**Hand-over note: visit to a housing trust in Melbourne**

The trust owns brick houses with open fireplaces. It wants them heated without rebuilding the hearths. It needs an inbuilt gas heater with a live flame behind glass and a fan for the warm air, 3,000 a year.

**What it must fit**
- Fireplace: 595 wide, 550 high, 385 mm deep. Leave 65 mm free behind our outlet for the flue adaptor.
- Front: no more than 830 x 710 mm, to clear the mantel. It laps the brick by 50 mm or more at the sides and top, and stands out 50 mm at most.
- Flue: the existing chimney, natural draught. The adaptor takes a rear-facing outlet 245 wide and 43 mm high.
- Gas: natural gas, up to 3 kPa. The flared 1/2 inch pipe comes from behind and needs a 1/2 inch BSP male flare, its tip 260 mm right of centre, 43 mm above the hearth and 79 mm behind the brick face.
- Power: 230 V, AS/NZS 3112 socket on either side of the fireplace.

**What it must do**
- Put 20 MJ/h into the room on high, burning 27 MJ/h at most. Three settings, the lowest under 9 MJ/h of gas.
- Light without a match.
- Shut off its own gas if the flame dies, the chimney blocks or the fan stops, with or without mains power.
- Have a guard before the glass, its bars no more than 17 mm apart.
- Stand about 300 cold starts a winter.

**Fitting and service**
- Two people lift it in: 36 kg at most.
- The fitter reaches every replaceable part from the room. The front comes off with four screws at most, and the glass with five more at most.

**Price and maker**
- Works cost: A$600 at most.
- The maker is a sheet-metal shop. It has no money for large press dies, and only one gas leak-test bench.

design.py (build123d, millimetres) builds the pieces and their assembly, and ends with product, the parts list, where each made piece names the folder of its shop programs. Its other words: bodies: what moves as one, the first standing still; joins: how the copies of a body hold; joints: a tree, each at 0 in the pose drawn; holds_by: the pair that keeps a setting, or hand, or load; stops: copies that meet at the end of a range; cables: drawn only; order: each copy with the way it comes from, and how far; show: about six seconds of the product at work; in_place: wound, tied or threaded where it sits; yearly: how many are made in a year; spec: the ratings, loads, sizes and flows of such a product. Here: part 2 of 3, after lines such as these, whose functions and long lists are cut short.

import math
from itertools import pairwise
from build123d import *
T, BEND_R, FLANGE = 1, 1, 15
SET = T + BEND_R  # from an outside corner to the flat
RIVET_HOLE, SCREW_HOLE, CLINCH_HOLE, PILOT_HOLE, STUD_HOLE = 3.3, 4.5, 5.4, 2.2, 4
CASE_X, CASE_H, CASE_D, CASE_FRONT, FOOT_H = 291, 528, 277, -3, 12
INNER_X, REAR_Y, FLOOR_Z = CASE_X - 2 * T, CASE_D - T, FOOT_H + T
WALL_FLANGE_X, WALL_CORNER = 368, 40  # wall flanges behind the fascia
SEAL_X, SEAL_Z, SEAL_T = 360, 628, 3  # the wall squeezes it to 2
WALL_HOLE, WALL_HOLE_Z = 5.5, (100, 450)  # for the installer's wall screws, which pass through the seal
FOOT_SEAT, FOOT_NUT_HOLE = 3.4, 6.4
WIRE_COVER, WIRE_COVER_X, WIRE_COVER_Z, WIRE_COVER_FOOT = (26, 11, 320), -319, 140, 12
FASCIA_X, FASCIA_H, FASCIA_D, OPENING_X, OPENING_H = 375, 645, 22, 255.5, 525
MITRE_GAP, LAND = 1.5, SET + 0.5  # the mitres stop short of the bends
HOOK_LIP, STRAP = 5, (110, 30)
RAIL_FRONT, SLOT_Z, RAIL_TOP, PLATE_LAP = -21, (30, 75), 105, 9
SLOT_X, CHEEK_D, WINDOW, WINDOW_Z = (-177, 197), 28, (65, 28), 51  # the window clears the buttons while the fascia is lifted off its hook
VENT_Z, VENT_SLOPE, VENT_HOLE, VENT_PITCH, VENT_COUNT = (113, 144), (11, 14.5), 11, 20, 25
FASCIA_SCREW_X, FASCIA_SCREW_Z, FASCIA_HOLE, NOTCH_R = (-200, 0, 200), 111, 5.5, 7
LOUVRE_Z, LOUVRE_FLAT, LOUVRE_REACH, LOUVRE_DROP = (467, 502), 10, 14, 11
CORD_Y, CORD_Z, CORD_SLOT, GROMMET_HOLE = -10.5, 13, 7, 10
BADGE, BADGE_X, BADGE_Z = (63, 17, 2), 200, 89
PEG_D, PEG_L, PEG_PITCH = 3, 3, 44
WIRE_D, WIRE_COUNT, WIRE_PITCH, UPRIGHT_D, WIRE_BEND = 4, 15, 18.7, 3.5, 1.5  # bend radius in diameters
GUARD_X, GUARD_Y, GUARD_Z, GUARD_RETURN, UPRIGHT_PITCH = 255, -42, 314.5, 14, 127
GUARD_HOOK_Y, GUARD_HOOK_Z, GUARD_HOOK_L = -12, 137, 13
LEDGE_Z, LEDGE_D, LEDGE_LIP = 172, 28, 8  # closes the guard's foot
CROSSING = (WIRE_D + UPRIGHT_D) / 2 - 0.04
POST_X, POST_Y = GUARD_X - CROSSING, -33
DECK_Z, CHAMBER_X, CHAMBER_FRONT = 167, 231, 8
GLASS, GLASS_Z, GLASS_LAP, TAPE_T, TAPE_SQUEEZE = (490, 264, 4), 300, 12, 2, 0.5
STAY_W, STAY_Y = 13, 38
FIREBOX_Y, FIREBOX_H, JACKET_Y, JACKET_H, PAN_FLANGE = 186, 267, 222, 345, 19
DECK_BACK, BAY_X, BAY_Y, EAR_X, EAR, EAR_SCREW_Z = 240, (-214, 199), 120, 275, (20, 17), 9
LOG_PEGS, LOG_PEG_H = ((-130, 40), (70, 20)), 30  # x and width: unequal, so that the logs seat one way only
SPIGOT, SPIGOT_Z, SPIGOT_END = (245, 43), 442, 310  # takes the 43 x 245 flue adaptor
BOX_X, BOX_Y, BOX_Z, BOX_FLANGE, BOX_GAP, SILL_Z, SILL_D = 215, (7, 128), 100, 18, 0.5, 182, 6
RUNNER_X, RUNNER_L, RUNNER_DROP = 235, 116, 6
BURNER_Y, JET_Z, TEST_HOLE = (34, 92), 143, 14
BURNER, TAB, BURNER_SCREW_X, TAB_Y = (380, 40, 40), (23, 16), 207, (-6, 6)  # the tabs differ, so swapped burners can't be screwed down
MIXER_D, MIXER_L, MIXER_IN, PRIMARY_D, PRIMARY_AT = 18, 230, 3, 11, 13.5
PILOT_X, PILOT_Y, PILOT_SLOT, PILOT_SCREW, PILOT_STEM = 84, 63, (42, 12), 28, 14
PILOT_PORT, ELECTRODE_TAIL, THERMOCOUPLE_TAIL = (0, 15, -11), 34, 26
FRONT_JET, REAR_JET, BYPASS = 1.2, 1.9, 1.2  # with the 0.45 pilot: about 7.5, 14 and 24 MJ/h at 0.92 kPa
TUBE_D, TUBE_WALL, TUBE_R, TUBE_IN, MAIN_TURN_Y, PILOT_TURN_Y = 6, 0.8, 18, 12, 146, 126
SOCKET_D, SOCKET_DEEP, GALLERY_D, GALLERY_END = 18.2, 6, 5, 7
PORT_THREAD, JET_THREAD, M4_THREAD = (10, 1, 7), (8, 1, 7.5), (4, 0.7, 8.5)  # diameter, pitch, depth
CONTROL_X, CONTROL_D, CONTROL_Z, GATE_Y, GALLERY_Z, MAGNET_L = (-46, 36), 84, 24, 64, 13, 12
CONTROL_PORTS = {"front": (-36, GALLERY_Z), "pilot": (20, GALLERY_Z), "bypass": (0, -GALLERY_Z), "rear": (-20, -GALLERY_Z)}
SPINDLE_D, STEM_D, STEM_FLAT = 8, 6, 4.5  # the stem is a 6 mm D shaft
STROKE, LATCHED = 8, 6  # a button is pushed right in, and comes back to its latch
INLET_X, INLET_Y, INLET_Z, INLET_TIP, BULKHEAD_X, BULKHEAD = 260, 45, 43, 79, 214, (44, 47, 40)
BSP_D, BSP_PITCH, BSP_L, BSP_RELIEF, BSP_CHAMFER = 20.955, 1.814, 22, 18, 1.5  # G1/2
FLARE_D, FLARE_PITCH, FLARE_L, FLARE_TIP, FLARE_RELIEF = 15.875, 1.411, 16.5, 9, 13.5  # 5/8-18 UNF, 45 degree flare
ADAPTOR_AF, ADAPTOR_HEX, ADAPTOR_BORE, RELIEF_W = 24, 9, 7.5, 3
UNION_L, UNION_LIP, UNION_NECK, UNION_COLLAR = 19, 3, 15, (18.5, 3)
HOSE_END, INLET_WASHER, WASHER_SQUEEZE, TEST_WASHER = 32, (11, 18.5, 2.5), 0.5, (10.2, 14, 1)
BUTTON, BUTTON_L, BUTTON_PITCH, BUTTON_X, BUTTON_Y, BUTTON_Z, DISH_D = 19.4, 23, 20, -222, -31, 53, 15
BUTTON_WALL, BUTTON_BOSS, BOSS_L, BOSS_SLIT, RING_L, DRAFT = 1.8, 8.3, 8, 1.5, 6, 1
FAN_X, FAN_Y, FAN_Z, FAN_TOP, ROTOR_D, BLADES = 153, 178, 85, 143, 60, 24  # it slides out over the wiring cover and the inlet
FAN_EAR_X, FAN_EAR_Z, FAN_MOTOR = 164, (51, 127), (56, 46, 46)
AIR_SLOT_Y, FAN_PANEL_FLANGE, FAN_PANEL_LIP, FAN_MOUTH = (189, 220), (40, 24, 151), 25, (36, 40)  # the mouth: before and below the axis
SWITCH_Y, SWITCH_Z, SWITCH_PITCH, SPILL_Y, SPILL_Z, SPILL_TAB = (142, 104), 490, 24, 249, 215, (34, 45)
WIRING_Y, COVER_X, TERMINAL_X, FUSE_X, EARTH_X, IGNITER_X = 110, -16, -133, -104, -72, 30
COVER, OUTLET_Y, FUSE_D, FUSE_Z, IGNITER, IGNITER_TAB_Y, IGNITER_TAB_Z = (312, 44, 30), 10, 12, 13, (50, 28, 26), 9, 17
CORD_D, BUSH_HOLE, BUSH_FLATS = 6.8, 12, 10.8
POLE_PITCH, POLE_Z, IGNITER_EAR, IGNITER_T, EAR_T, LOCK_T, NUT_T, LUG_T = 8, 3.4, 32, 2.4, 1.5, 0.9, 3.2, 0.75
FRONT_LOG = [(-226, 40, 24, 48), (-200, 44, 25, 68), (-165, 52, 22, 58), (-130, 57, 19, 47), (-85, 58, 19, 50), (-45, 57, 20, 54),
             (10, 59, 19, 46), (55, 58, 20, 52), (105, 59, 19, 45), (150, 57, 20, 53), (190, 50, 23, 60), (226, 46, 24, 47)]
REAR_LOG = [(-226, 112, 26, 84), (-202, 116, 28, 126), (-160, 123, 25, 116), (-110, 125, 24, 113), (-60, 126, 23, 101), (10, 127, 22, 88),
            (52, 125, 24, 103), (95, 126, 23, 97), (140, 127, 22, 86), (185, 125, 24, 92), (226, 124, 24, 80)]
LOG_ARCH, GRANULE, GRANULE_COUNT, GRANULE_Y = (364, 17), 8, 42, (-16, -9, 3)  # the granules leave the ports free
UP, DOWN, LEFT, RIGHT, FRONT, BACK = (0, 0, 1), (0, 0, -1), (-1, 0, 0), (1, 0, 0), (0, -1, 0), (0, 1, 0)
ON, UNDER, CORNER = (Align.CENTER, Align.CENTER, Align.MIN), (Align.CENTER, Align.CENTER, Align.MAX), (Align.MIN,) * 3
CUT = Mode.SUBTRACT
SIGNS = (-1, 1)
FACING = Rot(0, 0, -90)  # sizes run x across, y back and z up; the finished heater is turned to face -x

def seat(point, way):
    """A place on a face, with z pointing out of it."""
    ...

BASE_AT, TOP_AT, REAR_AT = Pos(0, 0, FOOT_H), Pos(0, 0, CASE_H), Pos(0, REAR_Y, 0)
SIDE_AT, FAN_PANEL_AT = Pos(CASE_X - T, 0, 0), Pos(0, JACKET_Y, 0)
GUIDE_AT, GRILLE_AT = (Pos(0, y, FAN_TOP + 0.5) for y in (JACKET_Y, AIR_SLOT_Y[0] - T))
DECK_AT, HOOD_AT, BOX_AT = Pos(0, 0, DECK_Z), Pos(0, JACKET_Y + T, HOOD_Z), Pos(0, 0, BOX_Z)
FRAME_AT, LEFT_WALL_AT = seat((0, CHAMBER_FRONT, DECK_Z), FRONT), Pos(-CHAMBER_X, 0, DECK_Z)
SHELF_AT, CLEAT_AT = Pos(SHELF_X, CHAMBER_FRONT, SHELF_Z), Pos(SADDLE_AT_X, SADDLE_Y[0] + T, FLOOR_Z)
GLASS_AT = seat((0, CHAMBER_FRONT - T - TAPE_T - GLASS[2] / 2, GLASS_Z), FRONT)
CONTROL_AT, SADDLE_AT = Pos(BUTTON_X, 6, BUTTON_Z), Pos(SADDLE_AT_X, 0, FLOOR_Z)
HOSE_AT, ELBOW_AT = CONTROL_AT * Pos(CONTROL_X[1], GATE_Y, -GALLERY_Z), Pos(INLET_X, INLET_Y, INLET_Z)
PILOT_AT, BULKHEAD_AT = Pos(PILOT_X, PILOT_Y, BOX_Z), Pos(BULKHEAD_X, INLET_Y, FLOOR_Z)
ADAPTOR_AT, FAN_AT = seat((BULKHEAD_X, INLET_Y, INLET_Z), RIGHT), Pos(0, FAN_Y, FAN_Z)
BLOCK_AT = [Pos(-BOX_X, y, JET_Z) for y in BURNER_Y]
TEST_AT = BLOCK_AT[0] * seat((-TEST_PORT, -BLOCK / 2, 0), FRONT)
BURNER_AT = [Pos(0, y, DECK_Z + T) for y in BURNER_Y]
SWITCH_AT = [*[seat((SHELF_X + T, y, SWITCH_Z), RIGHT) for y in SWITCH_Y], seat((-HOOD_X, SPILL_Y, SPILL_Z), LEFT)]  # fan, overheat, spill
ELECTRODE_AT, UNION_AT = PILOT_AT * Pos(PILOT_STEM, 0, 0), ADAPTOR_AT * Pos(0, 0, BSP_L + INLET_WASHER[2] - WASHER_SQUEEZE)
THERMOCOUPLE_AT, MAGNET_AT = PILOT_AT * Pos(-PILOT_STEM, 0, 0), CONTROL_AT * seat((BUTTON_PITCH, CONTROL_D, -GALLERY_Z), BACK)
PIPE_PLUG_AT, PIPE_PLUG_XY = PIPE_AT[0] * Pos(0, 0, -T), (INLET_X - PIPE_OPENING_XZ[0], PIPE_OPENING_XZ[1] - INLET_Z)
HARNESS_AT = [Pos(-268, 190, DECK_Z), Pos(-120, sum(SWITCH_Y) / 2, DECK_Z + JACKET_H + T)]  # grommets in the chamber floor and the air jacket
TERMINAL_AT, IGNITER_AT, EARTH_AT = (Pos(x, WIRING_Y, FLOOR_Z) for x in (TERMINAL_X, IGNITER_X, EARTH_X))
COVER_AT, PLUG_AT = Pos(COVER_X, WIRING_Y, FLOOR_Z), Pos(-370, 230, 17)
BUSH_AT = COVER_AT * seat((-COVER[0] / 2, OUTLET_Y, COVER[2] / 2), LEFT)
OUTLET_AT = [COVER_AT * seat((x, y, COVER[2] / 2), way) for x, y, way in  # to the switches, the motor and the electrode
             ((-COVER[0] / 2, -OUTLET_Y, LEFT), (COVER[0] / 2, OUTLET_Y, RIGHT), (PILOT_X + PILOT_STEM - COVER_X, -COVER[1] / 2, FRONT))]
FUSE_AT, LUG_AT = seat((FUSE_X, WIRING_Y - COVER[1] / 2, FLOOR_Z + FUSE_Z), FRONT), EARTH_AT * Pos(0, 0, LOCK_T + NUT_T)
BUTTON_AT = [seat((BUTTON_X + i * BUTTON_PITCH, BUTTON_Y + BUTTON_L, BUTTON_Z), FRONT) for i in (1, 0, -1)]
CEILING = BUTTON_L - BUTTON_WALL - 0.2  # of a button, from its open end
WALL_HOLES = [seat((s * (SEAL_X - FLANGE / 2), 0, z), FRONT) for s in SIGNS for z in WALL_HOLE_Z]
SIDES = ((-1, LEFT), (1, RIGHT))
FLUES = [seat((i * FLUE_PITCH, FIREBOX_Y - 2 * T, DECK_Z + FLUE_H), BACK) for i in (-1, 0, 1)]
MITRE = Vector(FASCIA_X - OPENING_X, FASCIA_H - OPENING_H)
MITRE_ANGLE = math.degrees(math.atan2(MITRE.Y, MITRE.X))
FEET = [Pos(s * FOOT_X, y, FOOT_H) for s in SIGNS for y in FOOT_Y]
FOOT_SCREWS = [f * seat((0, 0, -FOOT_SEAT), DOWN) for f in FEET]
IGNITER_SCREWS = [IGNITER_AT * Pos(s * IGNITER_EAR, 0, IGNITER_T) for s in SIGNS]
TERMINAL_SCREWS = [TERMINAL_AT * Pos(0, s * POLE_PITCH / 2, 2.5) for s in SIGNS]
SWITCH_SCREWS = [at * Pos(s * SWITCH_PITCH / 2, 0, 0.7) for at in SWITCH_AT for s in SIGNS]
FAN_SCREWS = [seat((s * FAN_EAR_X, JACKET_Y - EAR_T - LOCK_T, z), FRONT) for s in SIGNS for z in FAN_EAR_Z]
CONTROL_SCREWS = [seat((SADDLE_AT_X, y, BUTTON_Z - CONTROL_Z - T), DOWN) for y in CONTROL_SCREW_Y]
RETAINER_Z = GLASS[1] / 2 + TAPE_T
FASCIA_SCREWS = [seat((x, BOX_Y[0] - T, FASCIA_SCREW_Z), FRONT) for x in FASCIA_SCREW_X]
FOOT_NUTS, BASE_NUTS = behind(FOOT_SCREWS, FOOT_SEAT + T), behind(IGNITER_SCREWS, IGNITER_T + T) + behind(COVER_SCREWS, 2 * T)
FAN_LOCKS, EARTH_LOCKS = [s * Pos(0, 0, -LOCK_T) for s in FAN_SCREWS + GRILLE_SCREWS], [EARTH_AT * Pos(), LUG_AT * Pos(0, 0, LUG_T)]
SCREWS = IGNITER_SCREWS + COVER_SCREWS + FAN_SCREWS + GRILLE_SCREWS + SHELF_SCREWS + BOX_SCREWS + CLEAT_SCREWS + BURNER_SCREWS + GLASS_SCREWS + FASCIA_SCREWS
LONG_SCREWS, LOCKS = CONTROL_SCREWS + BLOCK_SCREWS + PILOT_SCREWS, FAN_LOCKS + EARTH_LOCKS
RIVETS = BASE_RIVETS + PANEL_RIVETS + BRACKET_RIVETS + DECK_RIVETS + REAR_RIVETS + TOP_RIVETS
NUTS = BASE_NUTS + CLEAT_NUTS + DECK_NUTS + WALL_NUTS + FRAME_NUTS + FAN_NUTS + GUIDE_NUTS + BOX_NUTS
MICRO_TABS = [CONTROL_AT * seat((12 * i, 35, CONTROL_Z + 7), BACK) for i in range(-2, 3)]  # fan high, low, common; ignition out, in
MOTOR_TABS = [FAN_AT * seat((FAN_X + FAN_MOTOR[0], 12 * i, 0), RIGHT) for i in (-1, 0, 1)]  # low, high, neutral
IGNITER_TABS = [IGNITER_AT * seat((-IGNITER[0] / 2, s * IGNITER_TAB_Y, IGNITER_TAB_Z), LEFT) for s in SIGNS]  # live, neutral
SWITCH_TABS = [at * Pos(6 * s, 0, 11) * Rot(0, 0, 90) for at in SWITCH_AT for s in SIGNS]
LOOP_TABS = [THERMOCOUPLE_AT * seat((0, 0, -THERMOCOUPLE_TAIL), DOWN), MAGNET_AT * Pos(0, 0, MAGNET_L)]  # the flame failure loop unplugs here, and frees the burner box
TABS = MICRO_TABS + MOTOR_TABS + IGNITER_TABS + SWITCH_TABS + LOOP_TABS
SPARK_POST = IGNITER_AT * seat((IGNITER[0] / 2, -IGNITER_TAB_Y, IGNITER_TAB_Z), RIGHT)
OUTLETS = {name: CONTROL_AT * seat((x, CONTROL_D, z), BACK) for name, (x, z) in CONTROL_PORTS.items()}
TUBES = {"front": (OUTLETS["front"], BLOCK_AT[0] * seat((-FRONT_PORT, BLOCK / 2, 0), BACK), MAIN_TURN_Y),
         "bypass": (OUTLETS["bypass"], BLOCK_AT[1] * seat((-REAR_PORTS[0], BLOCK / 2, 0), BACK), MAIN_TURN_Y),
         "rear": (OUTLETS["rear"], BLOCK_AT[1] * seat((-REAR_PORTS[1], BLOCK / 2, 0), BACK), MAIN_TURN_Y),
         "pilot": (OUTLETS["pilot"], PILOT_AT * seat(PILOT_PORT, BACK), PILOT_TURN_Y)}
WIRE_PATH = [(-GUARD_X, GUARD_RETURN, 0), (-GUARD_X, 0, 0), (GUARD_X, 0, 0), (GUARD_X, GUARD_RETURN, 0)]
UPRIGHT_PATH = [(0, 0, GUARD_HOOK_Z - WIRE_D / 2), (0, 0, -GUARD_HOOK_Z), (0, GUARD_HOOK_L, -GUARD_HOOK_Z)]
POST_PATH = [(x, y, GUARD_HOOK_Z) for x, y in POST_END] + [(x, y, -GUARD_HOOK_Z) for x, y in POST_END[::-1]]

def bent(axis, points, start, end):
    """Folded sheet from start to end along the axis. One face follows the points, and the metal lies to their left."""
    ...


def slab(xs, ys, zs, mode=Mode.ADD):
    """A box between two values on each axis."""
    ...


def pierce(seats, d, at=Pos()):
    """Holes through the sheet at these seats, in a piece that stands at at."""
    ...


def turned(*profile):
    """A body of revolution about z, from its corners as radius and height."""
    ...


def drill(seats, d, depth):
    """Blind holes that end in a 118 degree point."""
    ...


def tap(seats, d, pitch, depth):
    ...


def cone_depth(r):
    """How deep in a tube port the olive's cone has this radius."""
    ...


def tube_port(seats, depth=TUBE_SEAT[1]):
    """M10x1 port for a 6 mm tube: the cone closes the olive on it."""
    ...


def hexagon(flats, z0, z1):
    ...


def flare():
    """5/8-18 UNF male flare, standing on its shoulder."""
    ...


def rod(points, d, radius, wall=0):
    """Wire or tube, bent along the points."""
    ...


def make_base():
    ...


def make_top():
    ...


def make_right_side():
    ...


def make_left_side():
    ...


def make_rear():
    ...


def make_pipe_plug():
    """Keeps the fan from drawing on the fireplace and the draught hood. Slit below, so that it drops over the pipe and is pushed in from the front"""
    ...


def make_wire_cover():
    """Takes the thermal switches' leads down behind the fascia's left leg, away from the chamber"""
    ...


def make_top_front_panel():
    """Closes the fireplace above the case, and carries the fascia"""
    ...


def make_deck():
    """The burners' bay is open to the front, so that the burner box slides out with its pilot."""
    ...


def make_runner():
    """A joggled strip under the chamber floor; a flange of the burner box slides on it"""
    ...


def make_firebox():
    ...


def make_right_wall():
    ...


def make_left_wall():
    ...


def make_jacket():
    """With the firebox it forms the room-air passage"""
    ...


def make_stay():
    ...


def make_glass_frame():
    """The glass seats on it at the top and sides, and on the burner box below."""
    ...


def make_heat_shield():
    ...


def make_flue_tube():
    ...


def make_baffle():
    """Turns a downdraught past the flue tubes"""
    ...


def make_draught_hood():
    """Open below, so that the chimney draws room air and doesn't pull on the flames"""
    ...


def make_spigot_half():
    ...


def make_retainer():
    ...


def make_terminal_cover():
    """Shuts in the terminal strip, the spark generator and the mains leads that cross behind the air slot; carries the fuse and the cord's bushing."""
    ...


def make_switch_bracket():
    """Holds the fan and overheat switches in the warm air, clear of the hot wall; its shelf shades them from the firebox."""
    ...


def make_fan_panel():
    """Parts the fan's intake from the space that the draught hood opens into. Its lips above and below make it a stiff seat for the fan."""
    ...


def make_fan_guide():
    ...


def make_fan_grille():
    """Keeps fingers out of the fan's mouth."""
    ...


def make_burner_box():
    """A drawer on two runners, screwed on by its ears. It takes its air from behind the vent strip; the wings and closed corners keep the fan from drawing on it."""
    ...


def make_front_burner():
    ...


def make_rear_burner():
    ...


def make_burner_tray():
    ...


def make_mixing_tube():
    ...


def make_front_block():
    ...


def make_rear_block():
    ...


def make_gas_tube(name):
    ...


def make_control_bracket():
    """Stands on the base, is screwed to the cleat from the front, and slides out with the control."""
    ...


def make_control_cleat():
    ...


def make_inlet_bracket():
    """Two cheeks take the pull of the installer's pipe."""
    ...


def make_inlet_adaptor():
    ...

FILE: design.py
# ---------------------------------------------------------------- fascia

def make_head():
    gap, tan = MITRE_GAP / 2 / math.sin(math.radians(MITRE_ANGLE)), MITRE.X / MITRE.Y
    low, high = OPENING_X + LAND * tan - gap, FASCIA_X - LAND * tan - gap
    with BuildPart() as head:
        with BuildSketch(Plane.XZ.offset(FASCIA_D)):
            Polygon((-low, LAND), (low, LAND), (high, MITRE.Y - LAND), (-high, MITRE.Y - LAND), align=None)
        extrude(amount=-T)
        add(bent("x", [(0, MITRE.Y - HOOK_LIP), (0, MITRE.Y), (-FASCIA_D, MITRE.Y), (-FASCIA_D, MITRE.Y - LAND)], -high, high))
        add(bent("x", [(-FASCIA_D, LAND), (-FASCIA_D, 0), (CASE_FRONT, 0)], -OPENING_X + 0.5, OPENING_X - 0.5))
    return head.part


def make_right_leg():
    gap, tan = MITRE_GAP / 2 / math.cos(math.radians(MITRE_ANGLE)), MITRE.Y / MITRE.X
    low, high = OPENING_H + LAND * tan - gap, FASCIA_H - LAND * tan - gap
    with BuildPart() as leg:
        with BuildSketch(Plane.XZ.offset(FASCIA_D)):
            Polygon((LAND, 0), (MITRE.X - LAND, 0), (MITRE.X - LAND, high), (LAND, low), align=None)
        extrude(amount=-T)
        add(bent("z", [(MITRE.X - LAND, -FASCIA_D), (MITRE.X, -FASCIA_D), (MITRE.X, 0)], 0, high))
        add(bent("z", [(0, CASE_FRONT), (0, -FASCIA_D), (LAND, -FASCIA_D)], 0, OPENING_H - 0.5))
        slab((MITRE.X - T, MITRE.X), (SET - FASCIA_D, 0), (high, FASCIA_H))  # closes the corner
        pierce([seat((0, GUARD_HOOK_Y, GUARD_Z + s * GUARD_HOOK_Z), LEFT) for s in SIGNS], UPRIGHT_D + 0.5)
        pierce([seat((MITRE.X, CORD_Y, CORD_Z), RIGHT)], GROMMET_HOLE)
        slab((MITRE.X - T, MITRE.X), (CORD_Y - CORD_SLOT / 2, CORD_Y + CORD_SLOT / 2), (0, CORD_Z), CUT)
    return leg.part


def make_left_leg():
    return mirror(make_right_leg(), Plane.YZ)


def make_mitre_strap():
    with BuildPart() as strap:
        with BuildSketch():
            RectangleRounded(*STRAP, 3)
        extrude(amount=T)
    return strap.part


def make_louvre():
    back = CASE_FRONT - T
    nose = back - LOUVRE_FLAT
    return bent("x", [(back, -LOUVRE_FLAT + T), (back, 0), (nose, 0), (nose - LOUVRE_REACH, -LOUVRE_DROP)], -OPENING_X, OPENING_X)


def make_vent_strip():
    knee = VENT_Z[1] - VENT_Z[0]
    y, z = VENT_SLOPE
    with BuildPart() as strip:
        add(bent("x", [(CASE_FRONT, knee + z), (RAIL_FRONT + y, knee + z), (RAIL_FRONT, knee), (RAIL_FRONT, 0)], -OPENING_X, OPENING_X))
        with Locations(seat((0, RAIL_FRONT + y / 2, knee + z / 2), (0, -z, y))), GridLocations(VENT_PITCH, 0, VENT_COUNT, 1):
            Cylinder(VENT_HOLE / 2, 3 * T, mode=CUT)
        pierce([seat((x, RAIL_FRONT, FASCIA_SCREW_Z - VENT_Z[0]), FRONT) for x in FASCIA_SCREW_X], 2 * NOTCH_R)  # for the screwdriver
    return strip.part

def make_badge_rail():
    high, back = RAIL_TOP - SLOT_Z[1], BOX_Y[0] - T
    with BuildPart() as rail:
        add(bent("x", [(back, high + FLANGE - SET), (back, high), (RAIL_FRONT, high), (RAIL_FRONT, 0), (CASE_FRONT, 0)], -OPENING_X, OPENING_X))
        pierce(FASCIA_SCREWS, FASCIA_HOLE, Pos(0, 0, SLOT_Z[1]))
        pierce([seat((BADGE_X + s * PEG_PITCH / 2, RAIL_FRONT, BADGE_Z - SLOT_Z[1]), FRONT) for s in SIGNS], PEG_D + 0.4)
    return rail.part


def make_bottom_rail():
    return bent("x", [(CASE_FRONT, SLOT_Z[0]), (RAIL_FRONT, SLOT_Z[0]), (RAIL_FRONT, 0)], -OPENING_X, OPENING_X)


def slot_plate(wide):
    """Closes one end of the air slot; its cheek is folded back at x = 0."""
    high = SLOT_Z[1] - SLOT_Z[0]
    with BuildPart() as plate:
        slab((SET, wide + PLATE_LAP), (0, T), (-PLATE_LAP, high + PLATE_LAP))
        add(bent("z", [(0, CHEEK_D), (0, 0), (wide, 0)], 0, high))
        with BuildSketch(Plane.YZ):
            Polygon((3 * SET, 0), (CHEEK_D, 0), (CHEEK_D, CHEEK_D), align=None)
        extrude(amount=T, mode=CUT)
    return plate.part


def make_end_plate():
    return slot_plate(OPENING_X - SLOT_X[1])


def make_button_plate():
    with BuildPart() as plate:
        add(slot_plate(OPENING_X + SLOT_X[0]).mirror(Plane.YZ))
        with Locations((BUTTON_X - SLOT_X[0], 0, WINDOW_Z - SLOT_Z[0])):
            Box(WINDOW[0], 3 * T, WINDOW[1], mode=CUT)
    return plate.part


def make_guard_wire():
    return rod(WIRE_PATH, WIRE_D, WIRE_BEND * WIRE_D)


def make_guard_upright():
    return rod(UPRIGHT_PATH, UPRIGHT_D, WIRE_BEND * UPRIGHT_D)


def make_guard_post():
    return rod(POST_PATH, UPRIGHT_D, WIRE_BEND * UPRIGHT_D)


def make_guard_ledge():
    """Keeps fingers from coming up behind the guard's foot"""
    back = CASE_FRONT - T
    return bent("x", [(back, -LOUVRE_FLAT + T), (back, 0), (back - LEDGE_D, 0), (back - LEDGE_D, -LEDGE_LIP)], -OPENING_X, OPENING_X)


def make_badge():
    with BuildPart() as badge:
        with BuildSketch():
            RectangleRounded(*BADGE[:2], 1.5)
        extrude(amount=BADGE[2], taper=2 * DRAFT)
        with BuildSketch(Plane.XY.offset(BADGE[2])):
            RectangleRounded(BADGE[0] - 3, BADGE[1] - 3, 0.8)
        extrude(amount=-0.4, taper=10, mode=CUT)
        with GridLocations(PEG_PITCH, 0, 2, 1):
            Cone(PEG_D / 2 - 0.1, PEG_D / 2, PEG_L, align=UNDER)
    return badge.part


def button_cap():
    """The button's outside, from its open end."""
    with BuildPart() as cap:
        with BuildSketch():
            RectangleRounded(BUTTON, BUTTON, 1.6)
        extrude(amount=BUTTON_L, taper=DRAFT)
        fillet(cap.edges().group_by(Axis.Z)[-1], 0.6)
        with Locations((0, 0, BUTTON_L)):
            Cone(DISH_D / 2 - 1, DISH_D / 2, 0.5, align=UNDER, mode=CUT)
    return cap.part


def stem(tight=0):
    """Section of the 6 mm D shaft."""
    with BuildSketch() as section:
        Circle((STEM_D - tight) / 2)
        with Locations((STEM_FLAT - (STEM_D + tight) / 2, 0)):
            Rectangle(STEM_D, STEM_D, align=(Align.MIN, Align.CENTER), mode=CUT)
    return section.sketch


def make_button():
    """A steel ring closes the slit boss on the stem, so the grip outlasts the mould's scatter and the plastic's creep."""
    with BuildPart() as button:
        add(button_cap())
        with BuildSketch():
            RectangleRounded(BUTTON - 2 * BUTTON_WALL, BUTTON - 2 * BUTTON_WALL, 0.8)
        extrude(amount=CEILING, taper=DRAFT, mode=CUT)
        with BuildSketch(Plane.XY.offset(CEILING)):
            Circle(BUTTON_BOSS / 2)
        extrude(amount=-BOSS_L, taper=DRAFT)
        fillet(button.edges().filter_by_position(Axis.Z, CEILING - 0.01, CEILING + 0.01), 0.4)
        with BuildSketch(Plane.XY.offset(CEILING)):
            add(stem(0.08))
        extrude(amount=-BOSS_L, mode=CUT)
        with BuildSketch(Plane.XY.offset(CEILING - BOSS_L)):
            Rectangle(BOSS_SLIT, BUTTON_BOSS + 2)
        extrude(amount=BOSS_L - 1, taper=DRAFT, mode=CUT)
    return button.part


# ---------------------------------------------------------------- bought: seen

def make_glass():
    return Box(*GLASS)


def make_glass_tape():
    """Folded round the edge of the glass; drawn before it is squeezed."""
    with BuildPart() as tape:
        Box(GLASS[0] + 2 * TAPE_T, GLASS[1] + 2 * TAPE_T, GLASS[2] + 2 * (TAPE_T + TAPE_SQUEEZE))
        fillet(tape.edges().filter_by(Axis.X), BEND_R + TAPE_SQUEEZE)
        Box(GLASS[0] - 2 * GLASS_LAP, GLASS[1] - 2 * GLASS_LAP, 4 * GLASS[2], mode=CUT)
        Box(*GLASS, mode=CUT)
    return tape.part


def log(rows, ridges=15):
    """A split log, lofted through sections whose corners run along it as ridges of bark."""
    with BuildPart() as wood:
        for i, (x, y, half, high) in enumerate(rows):
            bark = [(math.pi * k / ridges, 0.93 + 0.04 * (-1) ** k + 0.03 * math.sin(2.3 * i + 1.7 * k)) for k in range(1, ridges)]
            with BuildSketch(Plane.YZ.offset(x)):
                Polygon((y + half * 0.8, 0), *[(y + half * f * math.cos(a), high * f * (1 - abs(1 - 2 * a / math.pi) ** 1.3)) for a, f in bark], (y - half * 0.8, 0), align=None)
        loft()
    return wood.part


def make_logs():
    end = FRONT_LOG[-1][0]
    with BuildPart() as logs:
        add([log(FRONT_LOG), log(REAR_LOG)])
        with Locations([seat((s * (end - 17), PILOT_Y + 18, 16), FRONT) for s in SIGNS]):
            Cylinder(14, 76)  # the cross logs
        slab((-LOG_ARCH[0] / 2, LOG_ARCH[0] / 2), (0, BURNER_Y[1] - 5), (0, LOG_ARCH[1]), CUT)
        slab((-BURNER[0] / 2 - 2, BURNER[0] / 2 + 2), (0, BAY_Y), (0, 3), CUT)
        for x, wide in LOG_PEGS:
            with BuildSketch(), Locations((x, BAY_Y - BEND_R - T / 2)):
                Rectangle(wide + 8, T + 8)
            extrude(amount=LOG_PEG_H + 2, taper=6, mode=CUT)  # the pockets lead the logs on to their pegs
        with Locations([(BURNER[0] / 2 + TAB[0] / 2, y + tab_y) for y, tab_y in zip(BURNER_Y, TAB_Y)]):
            Box(TAB[0] + 4, TAB[1] + 4, 12, mode=CUT)
    return logs.part


def make_granules():
    with BuildPart() as granules:
        for row, y in enumerate(GRANULE_Y):
            with BuildSketch():
                for i in range(GRANULE_COUNT):
                    x = (i - GRANULE_COUNT / 2 + 0.25 + row % 2 / 2) * (GRANULE + 0.4)
                    if y < 0 or abs(x - PILOT_X) > GRANULE:  # none on the cross-lighting port
                        with Locations((x, y + 0.4 * math.sin(5 * i))):
                            RegularPolygon(GRANULE / 2 - 0.3 + 0.3 * math.sin(3 * i + row), 5, rotation=47 * i + 29 * row)
            extrude(amount=5 + row, taper=15)
    return granules.part


def make_grommet():
    """For a 10 mm hole in 1 mm sheet; its cone leads it in."""
    with BuildPart() as grommet:
        add(turned((3.5, -3), (4.5, -3), (6, -T), (5, -T), (5, 0), (7, 0), (7, 2), (3.5, 2)))
        fillet(grommet.edges().filter_by(GeomType.CIRCLE).group_by(SortBy.RADIUS)[-1].sort_by(Axis.Z)[-1], 0.8)
    return grommet.part


def make_rivet():
    """Blind rivet 3.2 x 6, as set in two sheets."""
    grip = -2 * T
    return turned((0, 0.4), (0, grip - 3.2), (1.7, grip - 3.2), (2.3, grip - 1.2), (2.3, grip), (1.6, grip), (1.6, 0), (3.35, 0), (3.35, 0.45), (2.2, 1.1), (1, 1.3), (1, 0.4))


# ---------------------------------------------------------------- bought

def tabs(seats, at):
    with Locations([at.inverse() * s for s in seats]):
        Box(6.3, 0.8, 9, align=ON)


def make_screw(d, long, head, high):
    """Pan head with a cross recess."""
    with BuildPart() as screw:
        Cylinder(head / 2, high, align=ON)
        fillet(screw.edges().group_by(Axis.Z)[-1], high / 2)
        Cylinder(d / 2, long, align=UNDER)
        with Locations((0, 0, high)), PolarLocations(0, 2, angular_range=180):
            Box(d, d / 5, high, mode=CUT)
    return screw.part


def make_clinch_nut(d, shank, body):
    return turned((d / 2, -0.9), (shank / 2, -0.9), (shank / 2, 0), (body / 2, 0), (body / 2, 2), (d / 2, 2))


def make_nut(d, flats, high):
    with BuildPart() as nut:
        add(hexagon(flats, 0, high))
        Hole(d / 2)
    return nut.part


def make_washer(bore, d, thick):
    return turned((bore / 2, 0), (d / 2, 0), (d / 2, thick), (bore / 2, thick))


def make_stud():
    return Cylinder(STUD_HOLE / 2, 12, align=ON)


def make_foot():
    """The screw bears on a moulded-in steel washer, which is left out"""
    return turned((2.65, 0), (2.65, -FOOT_SEAT), (5.5, -FOOT_SEAT), (5.5, -FOOT_H), (10.5, -FOOT_H), (12.5, 0))


def make_wall_seal():
    with BuildPart() as seal:
        with BuildSketch(Plane.XZ):
            for inset, mode in ((0, Mode.ADD), (FLANGE, CUT)):
                x, z = SEAL_X - inset, SEAL_Z - inset
                Polygon((-x, FOOT_H + SET), (x, FOOT_H + SET), (x, z - WALL_CORNER), (x - WALL_CORNER, z), (WALL_CORNER - x, z), (-x, z - WALL_CORNER), align=None, mode=mode)
        extrude(amount=-SEAL_T)
        pierce(WALL_HOLES, WALL_HOLE)
    return seal.part


def make_control():
    """The right spindle admits gas to the upper gallery, and the other two pass it down to the rear burner's ports."""
    x0, x1 = CONTROL_X
    with BuildPart() as control:
        slab(CONTROL_X, (0, CONTROL_D), (-CONTROL_Z, CONTROL_Z))
        fillet(control.edges().filter_by(Axis.Y), 3)
        with Locations(seat((x1, 36, 3), RIGHT)):
            Cylinder(18, 5, align=ON)  # regulator
        with Locations(CONTROL_AT.inverse() * MAGNET_AT):
            Cylinder(6, MAGNET_L, align=ON)  # magnet unit
        tabs(LOOP_TABS[1:], CONTROL_AT)
        inlet = seat((x1, GATE_Y, -GALLERY_Z), RIGHT)
        with Locations(inlet):
            add(flare())
        drill([inlet * Pos(0, 0, FLARE_L)], ADAPTOR_BORE, FLARE_L + x1 - BUTTON_PITCH)
        slab((CONTROL_PORTS["front"][0], BUTTON_PITCH), (GATE_Y - 3, GATE_Y + 3), (GALLERY_Z - 3, GALLERY_Z + 3), CUT)
        for i in (-1, 0, 1):
            with Locations(seat((i * BUTTON_PITCH, 0, 0), BACK)):
                Cylinder(SPINDLE_D / 2 + 0.03, GATE_Y + LATCHED + STROKE + 1, align=ON, mode=CUT)
                with Locations((0, 0, 10)):
                    Cylinder(6, 3 + STROKE, align=ON, mode=CUT)
            with Locations((i * BUTTON_PITCH, GATE_Y)):
                Cylinder(2.5, 2 * GALLERY_Z, mode=CUT)
        ports = [CONTROL_AT.inverse() * p for p in OUTLETS.values()]
        tube_port(ports, TUBE_IN + 1)  # the restrictor's collar bottoms here
        drill(ports, GALLERY_D, CONTROL_D - GATE_Y)
        tap([CONTROL_AT.inverse() * s * Pos(0, 0, -T) for s in CONTROL_SCREWS], *M4_THREAD)
    return control.part


def make_microswitches():
    """On the control. The right spindle closes the ignition's only beyond its latch, while it is held; the left one works the fan speed's."""
    with BuildPart() as switches:
        slab((-30, 30), (5, 35), (CONTROL_Z, CONTROL_Z + 12))
        tabs(MICRO_TABS, CONTROL_AT)
    return switches.part


def make_spindle():
    with BuildPart() as spindle:
        with Locations(seat((0, 0, 0), BACK)):
            add(turned((0, -STROKE - 1), (SPINDLE_D / 2, -STROKE - 1), (SPINDLE_D / 2, 10), (5.5, 10), (5.5, 13), (SPINDLE_D / 2, 13), (SPINDLE_D / 2, GATE_Y + LATCHED), (0, GATE_Y + LATCHED)))
        with BuildSketch(Plane.XZ):
            add(stem())
        extrude(amount=CONTROL_AT.position.Y - BUTTON_Y - BUTTON_L + CEILING)
        with BuildSketch(), Locations((0, GATE_Y - (LATCHED + STROKE) / 2)):
            SlotCenterToCenter(STROKE - LATCHED, 5, rotation=90)
        extrude(amount=SPINDLE_D, both=True, mode=CUT)  # the port: open from the latch to the end of the stroke
    return spindle.part


def make_tube_nut():
    with BuildPart() as nut:
        add(turned((0, -cone_depth(3.3)), (3.3, -cone_depth(3.3)), (3.9, -cone_depth(3.9)), (3.9, -5.5), (5, -5.5), (5, 2), (0, 2)))
        add(hexagon(12, 2, 7))
        Hole(TUBE_D / 2)
    return nut.part


def make_bypass_orifice():
    """Slips into the tube, whose end holds its collar on the floor of the port."""
    shank = TUBE_D / 2 - TUBE_WALL - 0.1
    return turned((BYPASS / 2, -1), (TUBE_D / 2, -1), (TUBE_D / 2, 0), (shank, 0), (shank, 5), (1.5, 5), (BYPASS / 2, 1))


def make_jet(bore):
    with BuildPart() as jet:
        add(hexagon(10, 0, 4.5))
        add(turned((0, -6), (4, -6), (4, 4.5), (3, 6.5), (0, 6.5)))
        add(turned((0, -6), (2, -6), (2, 3), (bore / 2, 4), (bore / 2, 6.5), (0, 6.5)), mode=CUT)
    return jet.part


def make_test_point():
    """Drawn shut, in one piece with its sealing screw"""
    with BuildPart() as nipple:
        add(hexagon(14, 0, 4))
        add(turned((0, -6.5), (5, -6.5), (5, 4), (4, 4), (4, 11), (4.5, 11), (4, 14), (0, 14)))
    return nipple.part


def make_pilot():
    top = DECK_Z - BOX_Z + 10
    with BuildPart() as pilot:
        Box(2 * PILOT_SCREW + 14, 16, 20, align=UNDER)
        with Locations(seat(PILOT_PORT, BACK)):
            Cylinder(8, PILOT_PORT[1], align=UNDER)
        Cylinder(4, top, align=ON)
        with Locations((0, 0, top)):
            Box(10, 10, 1.5, align=ON)  # hood: it turns a jet to each burner, one to the thermocouple and one through the spark gap
        add(turned((0, PILOT_PORT[2]), (2, PILOT_PORT[2]), (2, top), (0, top)), mode=CUT)
        with Locations((0, 0, top - 1)), PolarLocations(0, 2, angular_range=180):
            Box(2, 10, 2, mode=CUT)
        with GridLocations(2 * PILOT_STEM, 0, 2, 1):
            Hole(3)
        tube_port([seat(PILOT_PORT, BACK)])
        tap([Pos(s * PILOT_SCREW, 0) for s in SIGNS], *M4_THREAD)
    return pilot.part


def make_thermocouple():
    with BuildPart() as thermocouple:
        add(turned((0, -THERMOCOUPLE_TAIL), (3, -THERMOCOUPLE_TAIL), (3, 62), (1.5, 66), (1.5, 79), (0, 80)))
        tabs(LOOP_TABS[:1], THERMOCOUPLE_AT)
    return thermocouple.part

def make_electrode():
    with BuildPart() as electrode:
        add(turned((0, -ELECTRODE_TAIL - 8), (2, -ELECTRODE_TAIL - 8), (2, -ELECTRODE_TAIL), (3, -ELECTRODE_TAIL), (3, 66), (0, 66)))
        add(rod([(0, 0, 66), (0, 0, 76), (9 - PILOT_STEM, 0, 76)], 2, 2.5))  # in the jet, 4 mm from the hood
    return electrode.part


def make_spark_boot():
    """On the end of the spark lead: it grips the electrode's terminal, and covers it and 12 mm of the ceramic."""
    return turned((2.9, 12), (5, 12), (5, -9), (3, -13), (1.5, -13), (1.5, -8), (1.9, -8), (1.9, 0), (2.9, 0))


def make_hose():
    """From the control's flare to the adaptor's; drawn smooth and in one piece with its swivel nuts"""
    ends = [seat((0, 0, 0), RIGHT), seat(tuple(ADAPTOR_AT.position - HOSE_AT.position - Vector(ADAPTOR_HEX, 0)), LEFT)]
    a, b = ((e * Pos(0, 0, HOSE_END)).position for e in ends)
    with BuildPart() as hose:
        add(rod([a, a + Vector(120, 0), b - Vector(120, 0), b], 12, 60, 2))
        with Locations(ends):
            add([hexagon(19, RELIEF_W + 1, 20), turned((0, 20), (7.5, 20), (7.5, HOSE_END), (0, HOSE_END))])
            add(flare(), mode=CUT)
            Cylinder(4, HOSE_END, align=ON, mode=CUT)
    return hose.part


def make_inlet_elbow():
    """From the union's flat face to a 1/2 inch BSP male flare, which faces the rear. It is tightened on the installer's pipe before the heater goes in."""
    tip, face, (collar, thick) = INLET_TIP - INLET_Y, INLET_X - UNION_AT.position.X, UNION_COLLAR
    with BuildPart() as elbow:
        Box(24, 24, 24)
        fillet(elbow.edges(), 4)
        with Locations(seat((0, 0, 0), BACK)):
            add(turned((0, 0), (9, 0), (9, 15), (BSP_D / 2, 15), (BSP_D / 2, tip - 4), (6.5, tip), (0, tip)))
        with Locations(seat((-face, 0, 0), RIGHT)):
            Cylinder(collar / 2, thick, align=ON)
            Cylinder(UNION_NECK / 2, face, align=ON)
        drill([seat((-face, 0, 0), LEFT)], 10, face + 3)
        drill([seat((0, tip, 0), BACK)], 9, tip)
    return elbow.part


def make_union_nut():
    """Captive behind the elbow's collar; its spanner works from the front."""
    with BuildPart() as nut:
        add(hexagon(26, UNION_LIP - UNION_L, UNION_LIP))
        Cylinder(BSP_D / 2, UNION_L, align=UNDER, mode=CUT)
        Hole(UNION_NECK / 2 + 0.1)
    return nut.part


def make_flare_nut():
    """Grips the flared end of the installer's 1/2 inch pipe."""
    with BuildPart() as nut:
        add(hexagon(25, 0, 22))
        Cylinder(BSP_D / 2, 15, align=ON, mode=CUT)
        Hole(6.5)
    return nut.part

def make_fan():
    """Scroll, end plates and motor; air enters at the front and leaves at the top."""
    back, top, tongue = JACKET_Y - FAN_Y, FAN_TOP - FAN_Z, AIR_SLOT_Y[0] - FAN_Y
    front, low = FAN_MOUTH
    with BuildPart() as fan:
        slab((-FAN_X, FAN_X), (-front, back), (-low, top))
        with BuildSketch(Plane.YZ):
            with BuildLine():
                Polyline((back - 2, 4), (back - 2, top), (tongue, top), (tongue, 32), (tongue - T, 32), (tongue - T, top), (-front, top), (-front, 2 - low), (0, 2 - low))
                RadiusArc((0, 2 - low), (back - 2, 4), 2 - back)
            make_face()
        extrude(amount=FAN_X - T, both=True, mode=CUT)
        slab((T - FAN_X, FAN_X - T), (0, back - 2), (-low, 1.5 - low), CUT)
        with Locations((FAN_X + FAN_MOTOR[0] / 2, 0)):
            Box(*FAN_MOTOR)
        tabs(MOTOR_TABS, FAN_AT)
        with Locations([FAN_AT.inverse() * s * Pos(0, 0, -LOCK_T) for s in FAN_SCREWS]):
            Box(2 * (FAN_EAR_X - FAN_X + T), 12, EAR_T, align=UNDER)
        pierce(FAN_SCREWS, SCREW_HOLE, FAN_AT)
        with Locations(seat((0, 0, 0), RIGHT)):
            Cylinder(2.04, 2 * FAN_X + 20, mode=CUT)
    return fan.part


def make_fan_rotor():
    long = 2 * FAN_X - 6
    with BuildPart() as rotor:
        with BuildSketch(), PolarLocations(ROTOR_D / 2 - 4, BLADES):
            Rectangle(8, 0.8, rotation=35)
        extrude(amount=long / 2, both=True)
        with Locations([(0, 0, i * (long - T) / 6) for i in (-3, -1, 1, 3)]):
            Cylinder(ROTOR_D / 2, T)
        with Locations([seat((0, 0, s * long / 2), (0, 0, s)) for s in SIGNS]):
            add(turned((0, 0), (4, 0), (4, 1.8), (2, 1.8), (2, 10), (0, 10)))
    return rotor.part


def make_thermal_switch():
    with BuildPart() as switch:
        with BuildSketch():
            SlotOverall(SWITCH_PITCH + 8, 8)
            with GridLocations(SWITCH_PITCH, 0, 2, 1):
                Circle(1.7, mode=CUT)
        extrude(amount=0.7)
        add(turned((0, 0), (8.5, 0), (8.5, 2), (7.5, 2), (7.5, 11), (0, 11)))
        tabs(SWITCH_TABS[:2], SWITCH_AT[0])
    return switch.part


def make_spark_generator():
    with BuildPart() as generator:
        Box(*IGNITER, align=ON)
        Box(2 * IGNITER_EAR + 12, 12, IGNITER_T, align=ON)  # one ear earths the spark's return
        tabs(IGNITER_TABS, IGNITER_AT)
        with Locations(IGNITER_AT.inverse() * SPARK_POST):
            Cylinder(4, 10, align=ON)  # the spark lead is potted in it
        pierce(IGNITER_SCREWS, SCREW_HOLE, IGNITER_AT)
    return generator.part


def make_terminal_strip():
    with BuildPart() as strip:
        Box(5, 21, 2.5, align=ON)
        with GridLocations(0, POLE_PITCH, 1, 3):
            Box(16.5, 7, POLE_Z + 3, align=ON)
            with GridLocations(8.4, 0, 2, 1):
                Cylinder(3, 13, align=ON)
            with Locations(seat((0, 0, POLE_Z), RIGHT)):
                Cylinder(1.4, 17, mode=CUT)
        with GridLocations(0, POLE_PITCH, 1, 2):
            Hole(1.35)
            with Locations((0, 0, 2.5)):
                Cylinder(2.2, 11, align=ON, mode=CUT)
    return strip.part


def make_cord_bushing():
    """Without the ridges that kink the cord"""
    with BuildPart() as bushing:
        add(turned((0, 6.4), (7.5, 6.4), (7.5, 0), (5.9, 0), (5.9, -T - 0.1), (6.5, -T - 0.1), (5.1, -9.6), (0, -9.6)))
        with Locations([(0, s * (BUSH_FLATS / 2 + 0.9), 0) for s in SIGNS]):
            Box(2 * BUSH_HOLE, 2, 10, align=UNDER, mode=CUT)
        Box(2 * BUSH_HOLE, 0.3, 10, align=UNDER, mode=CUT)
        Hole(CORD_D / 2)
    return bushing.part


def make_fuse_holder():
    """Holder, screw cap and fuse as one piece"""
    with BuildPart() as holder:
        add(turned((0, 10), (5, 10), (5, 2), (7.5, 2), (7.5, 0), (FUSE_D / 2, 0), (FUSE_D / 2, -10), (5, -10), (5, -24), (0, -24)))
        with Locations((0, 0, 10)):
            Box(10, 1.2, 3, mode=CUT)
        with Locations((0, 0, -24)), GridLocations(5, 0, 2, 1):
            Box(0.5, 2.8, 6, align=UNDER)
    return holder.part


def make_receptacle():
    """Contact and sleeve as one piece"""
    with BuildPart() as sleeve:
        Box(9, 4.5, 18, align=ON)
        Box(6.4, 0.6, 9, align=ON, mode=CUT)  # the jaws spring open on the 0.8 tab
        with Locations((0, 0, 9)):
            Cylinder(1.5, 9, align=ON, mode=CUT)
    return sleeve.part


def make_button_ring():
    """Drawn as fitted, sprung open by 0.4."""
    with BuildPart() as ring:
        add(turned((4, 0), (4.5, 0), (4.6, RING_L), (4.1, RING_L)))
        slab((0, 5), (-0.5, 0.5), (0, RING_L), CUT)
    return ring.part


def make_ring_terminal():
    with BuildPart() as ring:
        Cylinder(4, LUG_T, align=ON)
        slab((-8, 0), (-1.4, 1.4), (0, LUG_T))
        with Locations(seat((-7, 0, 1.65), LEFT)):
            add(turned((0.9, 0), (2.15, 0), (2.15, 10), (0.9, 10)))
        Hole(2.15)
    return ring.part


def make_plug():
    """Three flat pins, to AS/NZS 3112."""
    with BuildPart() as plug:
        add(turned((0, 0), (17, 0), (17, 12), (7, 28), (4.5, 48), (0, 48)))
        for x, y, angle in ((-6.85, 3.95, -30), (6.85, 3.95, 30), (0, -10.3, 0)):
            with Locations(Pos(x, y) * Rot(0, 0, angle)):
                Box(1.6, 6.35, 17, align=UNDER)
    return plug.part


if __name__ == "__main__":
    screw, long_screw, clinch, rivet = make_screw(4, 6, 8, 3.1), make_screw(4, 8, 8, 3.1), make_clinch_nut(4, CLINCH_HOLE, 7.9), make_rivet()
    grommet, lock, receptacle, ring = make_grommet(), make_washer(4.1, 7.6, LOCK_T), make_receptacle(), make_button_ring()
    foot, flue, spigot, retainer, tray = make_foot(), make_flue_tube(), make_spigot_half(), make_retainer(), make_burner_tray()
    mixer, tube_nut, spindle, button, switch = make_mixing_tube(), make_tube_nut(), make_spindle(), make_button(), make_thermal_switch()
    strap, louvre, wire, upright, post = make_mitre_strap(), make_louvre(), make_guard_wire(), make_guard_upright(), make_guard_post()
    runner = make_runner()
    both_ways = (Rot(0, 180, 0), Rot())
    assembly = Compound(children=[
        BASE_AT * make_base(),  # Base-1
        Pos(T - CASE_X, 0, 0) * make_left_side(),  # Left side-1
        SIDE_AT * make_right_side(),  # Right side-1
        REAR_AT * make_rear(),  # Rear panel-1
        TOP_AT * make_top(),  # Top panel-1
        Pos(0, CASE_FRONT, CASE_H - 1.5 * T) * make_top_front_panel(),  # Top front panel-1
        Pos(0, CASE_FRONT + T, 0) * make_wall_seal(),  # Wall seal-1
        PIPE_PLUG_AT * make_pipe_plug(),  # Pipe plug-1
        Pos(WIRE_COVER_X, CASE_FRONT, WIRE_COVER_Z) * make_wire_cover(),  # Wire cover-1
        *[at * foot for at in FEET],  # Foot
        DECK_AT * make_deck(),  # Chamber floor-1
        *[Pos(s * RUNNER_X, sum(BOX_Y) / 2, DECK_Z - T) * Rot(0, 0, 90 - 90 * s) * runner for s in SIGNS],  # Runner
        DECK_AT * make_firebox(),  # Firebox-1
        LEFT_WALL_AT * make_left_wall(),  # Left chamber wall-1
        Pos(CHAMBER_X, 0, DECK_Z) * make_right_wall(),  # Right chamber wall-1
        DECK_AT * make_jacket(),  # Air jacket-1
        Pos(0, STAY_Y, DECK_Z + FIREBOX_H) * make_stay(),  # Centre stay-1
        FRAME_AT * make_glass_frame(),  # Glass frame-1
        Pos(0, FIREBOX_Y - T, DECK_Z) * make_heat_shield(),  # Heat shield-1
        *[at * flue for at in FLUES],  # Flue tube
        Pos(0, JACKET_Y + T, DECK_Z) * make_baffle(),  # Hood baffle-1
        HOOD_AT * make_draught_hood(),  # Draught hood-1
        *[Pos(0, REAR_Y - 2 * T, SPIGOT_Z) * turn * spigot for turn in both_ways],  # Flue spigot half
        GLASS_AT * make_glass(),  # Glass-1
        GLASS_AT * make_glass_tape(),  # Glass tape-1
        *[Pos(0, CHAMBER_FRONT - T, GLASS_Z) * turn * Pos(0, 0, RETAINER_Z) * retainer for turn in both_ways],  # Glass retainer
        DECK_AT * make_logs(),  # Logs-1
        BURNER_AT[0] * make_granules(),  # Granules-1
        FAN_PANEL_AT * make_fan_panel(),  # Fan panel-1
        GUIDE_AT * make_fan_guide(),  # Fan guide-1
        GRILLE_AT * make_fan_grille(),  # Fan grille-1
        FAN_AT * make_fan(),  # Fan-1
        FAN_AT * Rot(0, 90, 0) * make_fan_rotor(),  # Fan rotor-1
        BOX_AT * make_burner_box(),  # Burner box-1
        BURNER_AT[0] * make_front_burner(),  # Front burner-1
        BURNER_AT[1] * make_rear_burner(),  # Rear burner-1
        *[at * tray for at in BURNER_AT],  # Burner tray
        *[at * seat((-MIXER_IN, 0, 0), RIGHT) * mixer for at in BLOCK_AT],  # Mixing tube
        BLOCK_AT[0] * make_front_block(),  # Front injector block-1
        BLOCK_AT[1] * make_rear_block(),  # Rear injector block-1
        BLOCK_AT[0] * seat((-SOCKET_DEEP, 0, 0), RIGHT) * make_jet(FRONT_JET),  # Front jet-1
        BLOCK_AT[1] * seat((-SOCKET_DEEP, 0, 0), RIGHT) * make_jet(REAR_JET),  # Rear jet-1
        TEST_AT * make_washer(*TEST_WASHER),  # Test point washer-1
        TEST_AT * Pos(0, 0, TEST_WASHER[2]) * make_test_point(),  # Test point-1
        PILOT_AT * make_pilot(),  # Pilot burner-1
        THERMOCOUPLE_AT * make_thermocouple(),  # Thermocouple-1
        ELECTRODE_AT * make_electrode(),  # Electrode-1
        ELECTRODE_AT * Pos(0, 0, -ELECTRODE_TAIL) * make_spark_boot(),  # Spark boot-1
        Pos(OUTLETS["front"].position) * make_gas_tube("front"),  # Front tube-1
        Pos(OUTLETS["bypass"].position) * make_gas_tube("bypass"),  # Bypass tube-1
        Pos(OUTLETS["rear"].position) * make_gas_tube("rear"),  # Rear tube-1
        Pos(OUTLETS["pilot"].position) * make_gas_tube("pilot"),  # Pilot tube-1
        *[at * tube_nut for ends in TUBES.values() for at in ends[:2]],  # Tube nut
        OUTLETS["bypass"] * Pos(0, 0, -TUBE_IN) * make_bypass_orifice(),  # Bypass orifice-1
        CONTROL_AT * make_control(),  # Gas control-1
        CONTROL_AT * make_microswitches(),  # Microswitches-1
        *[CONTROL_AT * Pos(i * BUTTON_PITCH, 0, 0) * spindle for i in (1, 0, -1)],  # Valve spindle
        *[at * button for at in BUTTON_AT],  # Button
        *[at * Pos(0, 0, CEILING - BOSS_L) * ring for at in BUTTON_AT],  # Button ring
        SADDLE_AT * make_control_bracket(),  # Control bracket-1
        CLEAT_AT * make_control_cleat(),  # Control cleat-1

        HOSE_AT * make_hose(),  # Gas hose-1
        BULKHEAD_AT * make_inlet_bracket(),  # Inlet bracket-1
        ADAPTOR_AT * make_inlet_adaptor(),  # Inlet adaptor-1
        ADAPTOR_AT * Pos(0, 0, T) * make_nut(BSP_D, 26, 7),  # Back nut-1
        ADAPTOR_AT * Pos(0, 0, BSP_L - WASHER_SQUEEZE / 2) * make_washer(*INLET_WASHER),  # Inlet washer-1
        ELBOW_AT * make_inlet_elbow(),  # Inlet elbow-1
        UNION_AT * Pos(0, 0, UNION_COLLAR[1]) * make_union_nut(),  # Union nut-1
        seat((INLET_X, INLET_TIP - 14, INLET_Z), BACK) * make_flare_nut(),  # Flare nut-1
        SHELF_AT * make_switch_bracket(),  # Switch bracket-1
        SWITCH_AT[0] * switch,  # Fan switch-1
        SWITCH_AT[1] * switch,  # Overheat switch-1
        SWITCH_AT[2] * switch,  # Spill switch-1
        IGNITER_AT * make_spark_generator(),  # Spark generator-1
        TERMINAL_AT * make_terminal_strip(),  # Terminal strip-1
        COVER_AT * make_terminal_cover(),  # Terminal cover-1
        BUSH_AT * make_cord_bushing(),  # Cord bushing-1
        *[at * grommet for at in OUTLET_AT],  # Cover grommet
        FUSE_AT * make_fuse_holder(),  # Fuse holder-1
        FUSE_AT * Pos(0, 0, -T - 6) * make_nut(FUSE_D, 18, 6),  # Fuse holder nut-1

        *[at * receptacle for at in TABS],  # Receptacle
        BASE_AT * Pos(EARTH_X, WIRING_Y) * make_stud(),  # Earth stud-1
        *[at * Pos(0, 0, LOCK_T) * make_nut(4, 7, NUT_T) for at in EARTH_LOCKS],  # Earth nut
        LUG_AT * make_ring_terminal(),  # Earth terminal-1
        PLUG_AT * Rot(90, 0, 0) * make_plug(),  # Mains plug-1
        *[seat((s * FASCIA_X, CORD_Y, CORD_Z), way) * grommet for s, way in SIDES],  # Cord grommet
        *[at * grommet for at in HARNESS_AT],  # Harness grommet
        Pos(0, 0, OPENING_H) * make_head(),  # Fascia head-1
        Pos(-OPENING_X, 0, 0) * make_left_leg(),  # Fascia left leg-1
        Pos(OPENING_X, 0, 0) * make_right_leg(),  # Fascia right leg-1
        *[seat((s * (OPENING_X + MITRE.X / 2), T - FASCIA_D, OPENING_H + MITRE.Y / 2), BACK) * Rot(0, 0, -s * MITRE_ANGLE) * strap for s in SIGNS],  # Mitre strap
        *[Pos(0, 0, z) * louvre for z in LOUVRE_Z],  # Louvre
        Pos(0, 0, VENT_Z[0]) * make_vent_strip(),  # Vent strip-1
        Pos(0, 0, SLOT_Z[1]) * make_badge_rail(),  # Badge rail-1
        Pos() * make_bottom_rail(),  # Bottom rail-1
        Pos(SLOT_X[0], CASE_FRONT, SLOT_Z[0]) * make_button_plate(),  # Button plate-1
        Pos(SLOT_X[1], CASE_FRONT, SLOT_Z[0]) * make_end_plate(),  # End plate-1
        seat((BADGE_X, RAIL_FRONT, BADGE_Z), FRONT) * make_badge(),  # Badge-1
        *[Pos(0, GUARD_Y, GUARD_Z + (i - WIRE_COUNT // 2) * WIRE_PITCH) * wire for i in range(WIRE_COUNT)],  # Guard wire
        *[Pos((i - 1.5) * UPRIGHT_PITCH, GUARD_Y + CROSSING, GUARD_Z) * upright for i in range(4)],  # Guard upright
        *[Pos(0, POST_Y, GUARD_Z) * turn * Pos(POST_X, 0, 0) * post for turn in both_ways],  # Guard post
        Pos(0, 0, LEDGE_Z) * make_guard_ledge(),  # Guard ledge-1
        *[at * rivet for at in RIVETS],  # Rivet
        *[at * clinch for at in NUTS],  # Clinch nut
        *[at * screw for at in SCREWS],  # Screw
        *[at * long_screw for at in LONG_SCREWS],  # Long screw
        *[at * lock for at in LOCKS],  # Lock washer
        *[at * make_screw(5, 8, 9.5, 3.7) for at in FOOT_SCREWS],  # Foot screw
        *[at * make_clinch_nut(5, FOOT_NUT_HOLE, 8.7) for at in FOOT_NUTS],  # Foot nut
        *[at * make_screw(2.9, 6.5, 5.5, 2.4) for at in SWITCH_SCREWS],  # Switch screw
        *[at * make_screw(2.2, 6.5, 4.2, 1.8) for at in TERMINAL_SCREWS],  # Terminal screw
    ])
    assembly.locate(FACING)
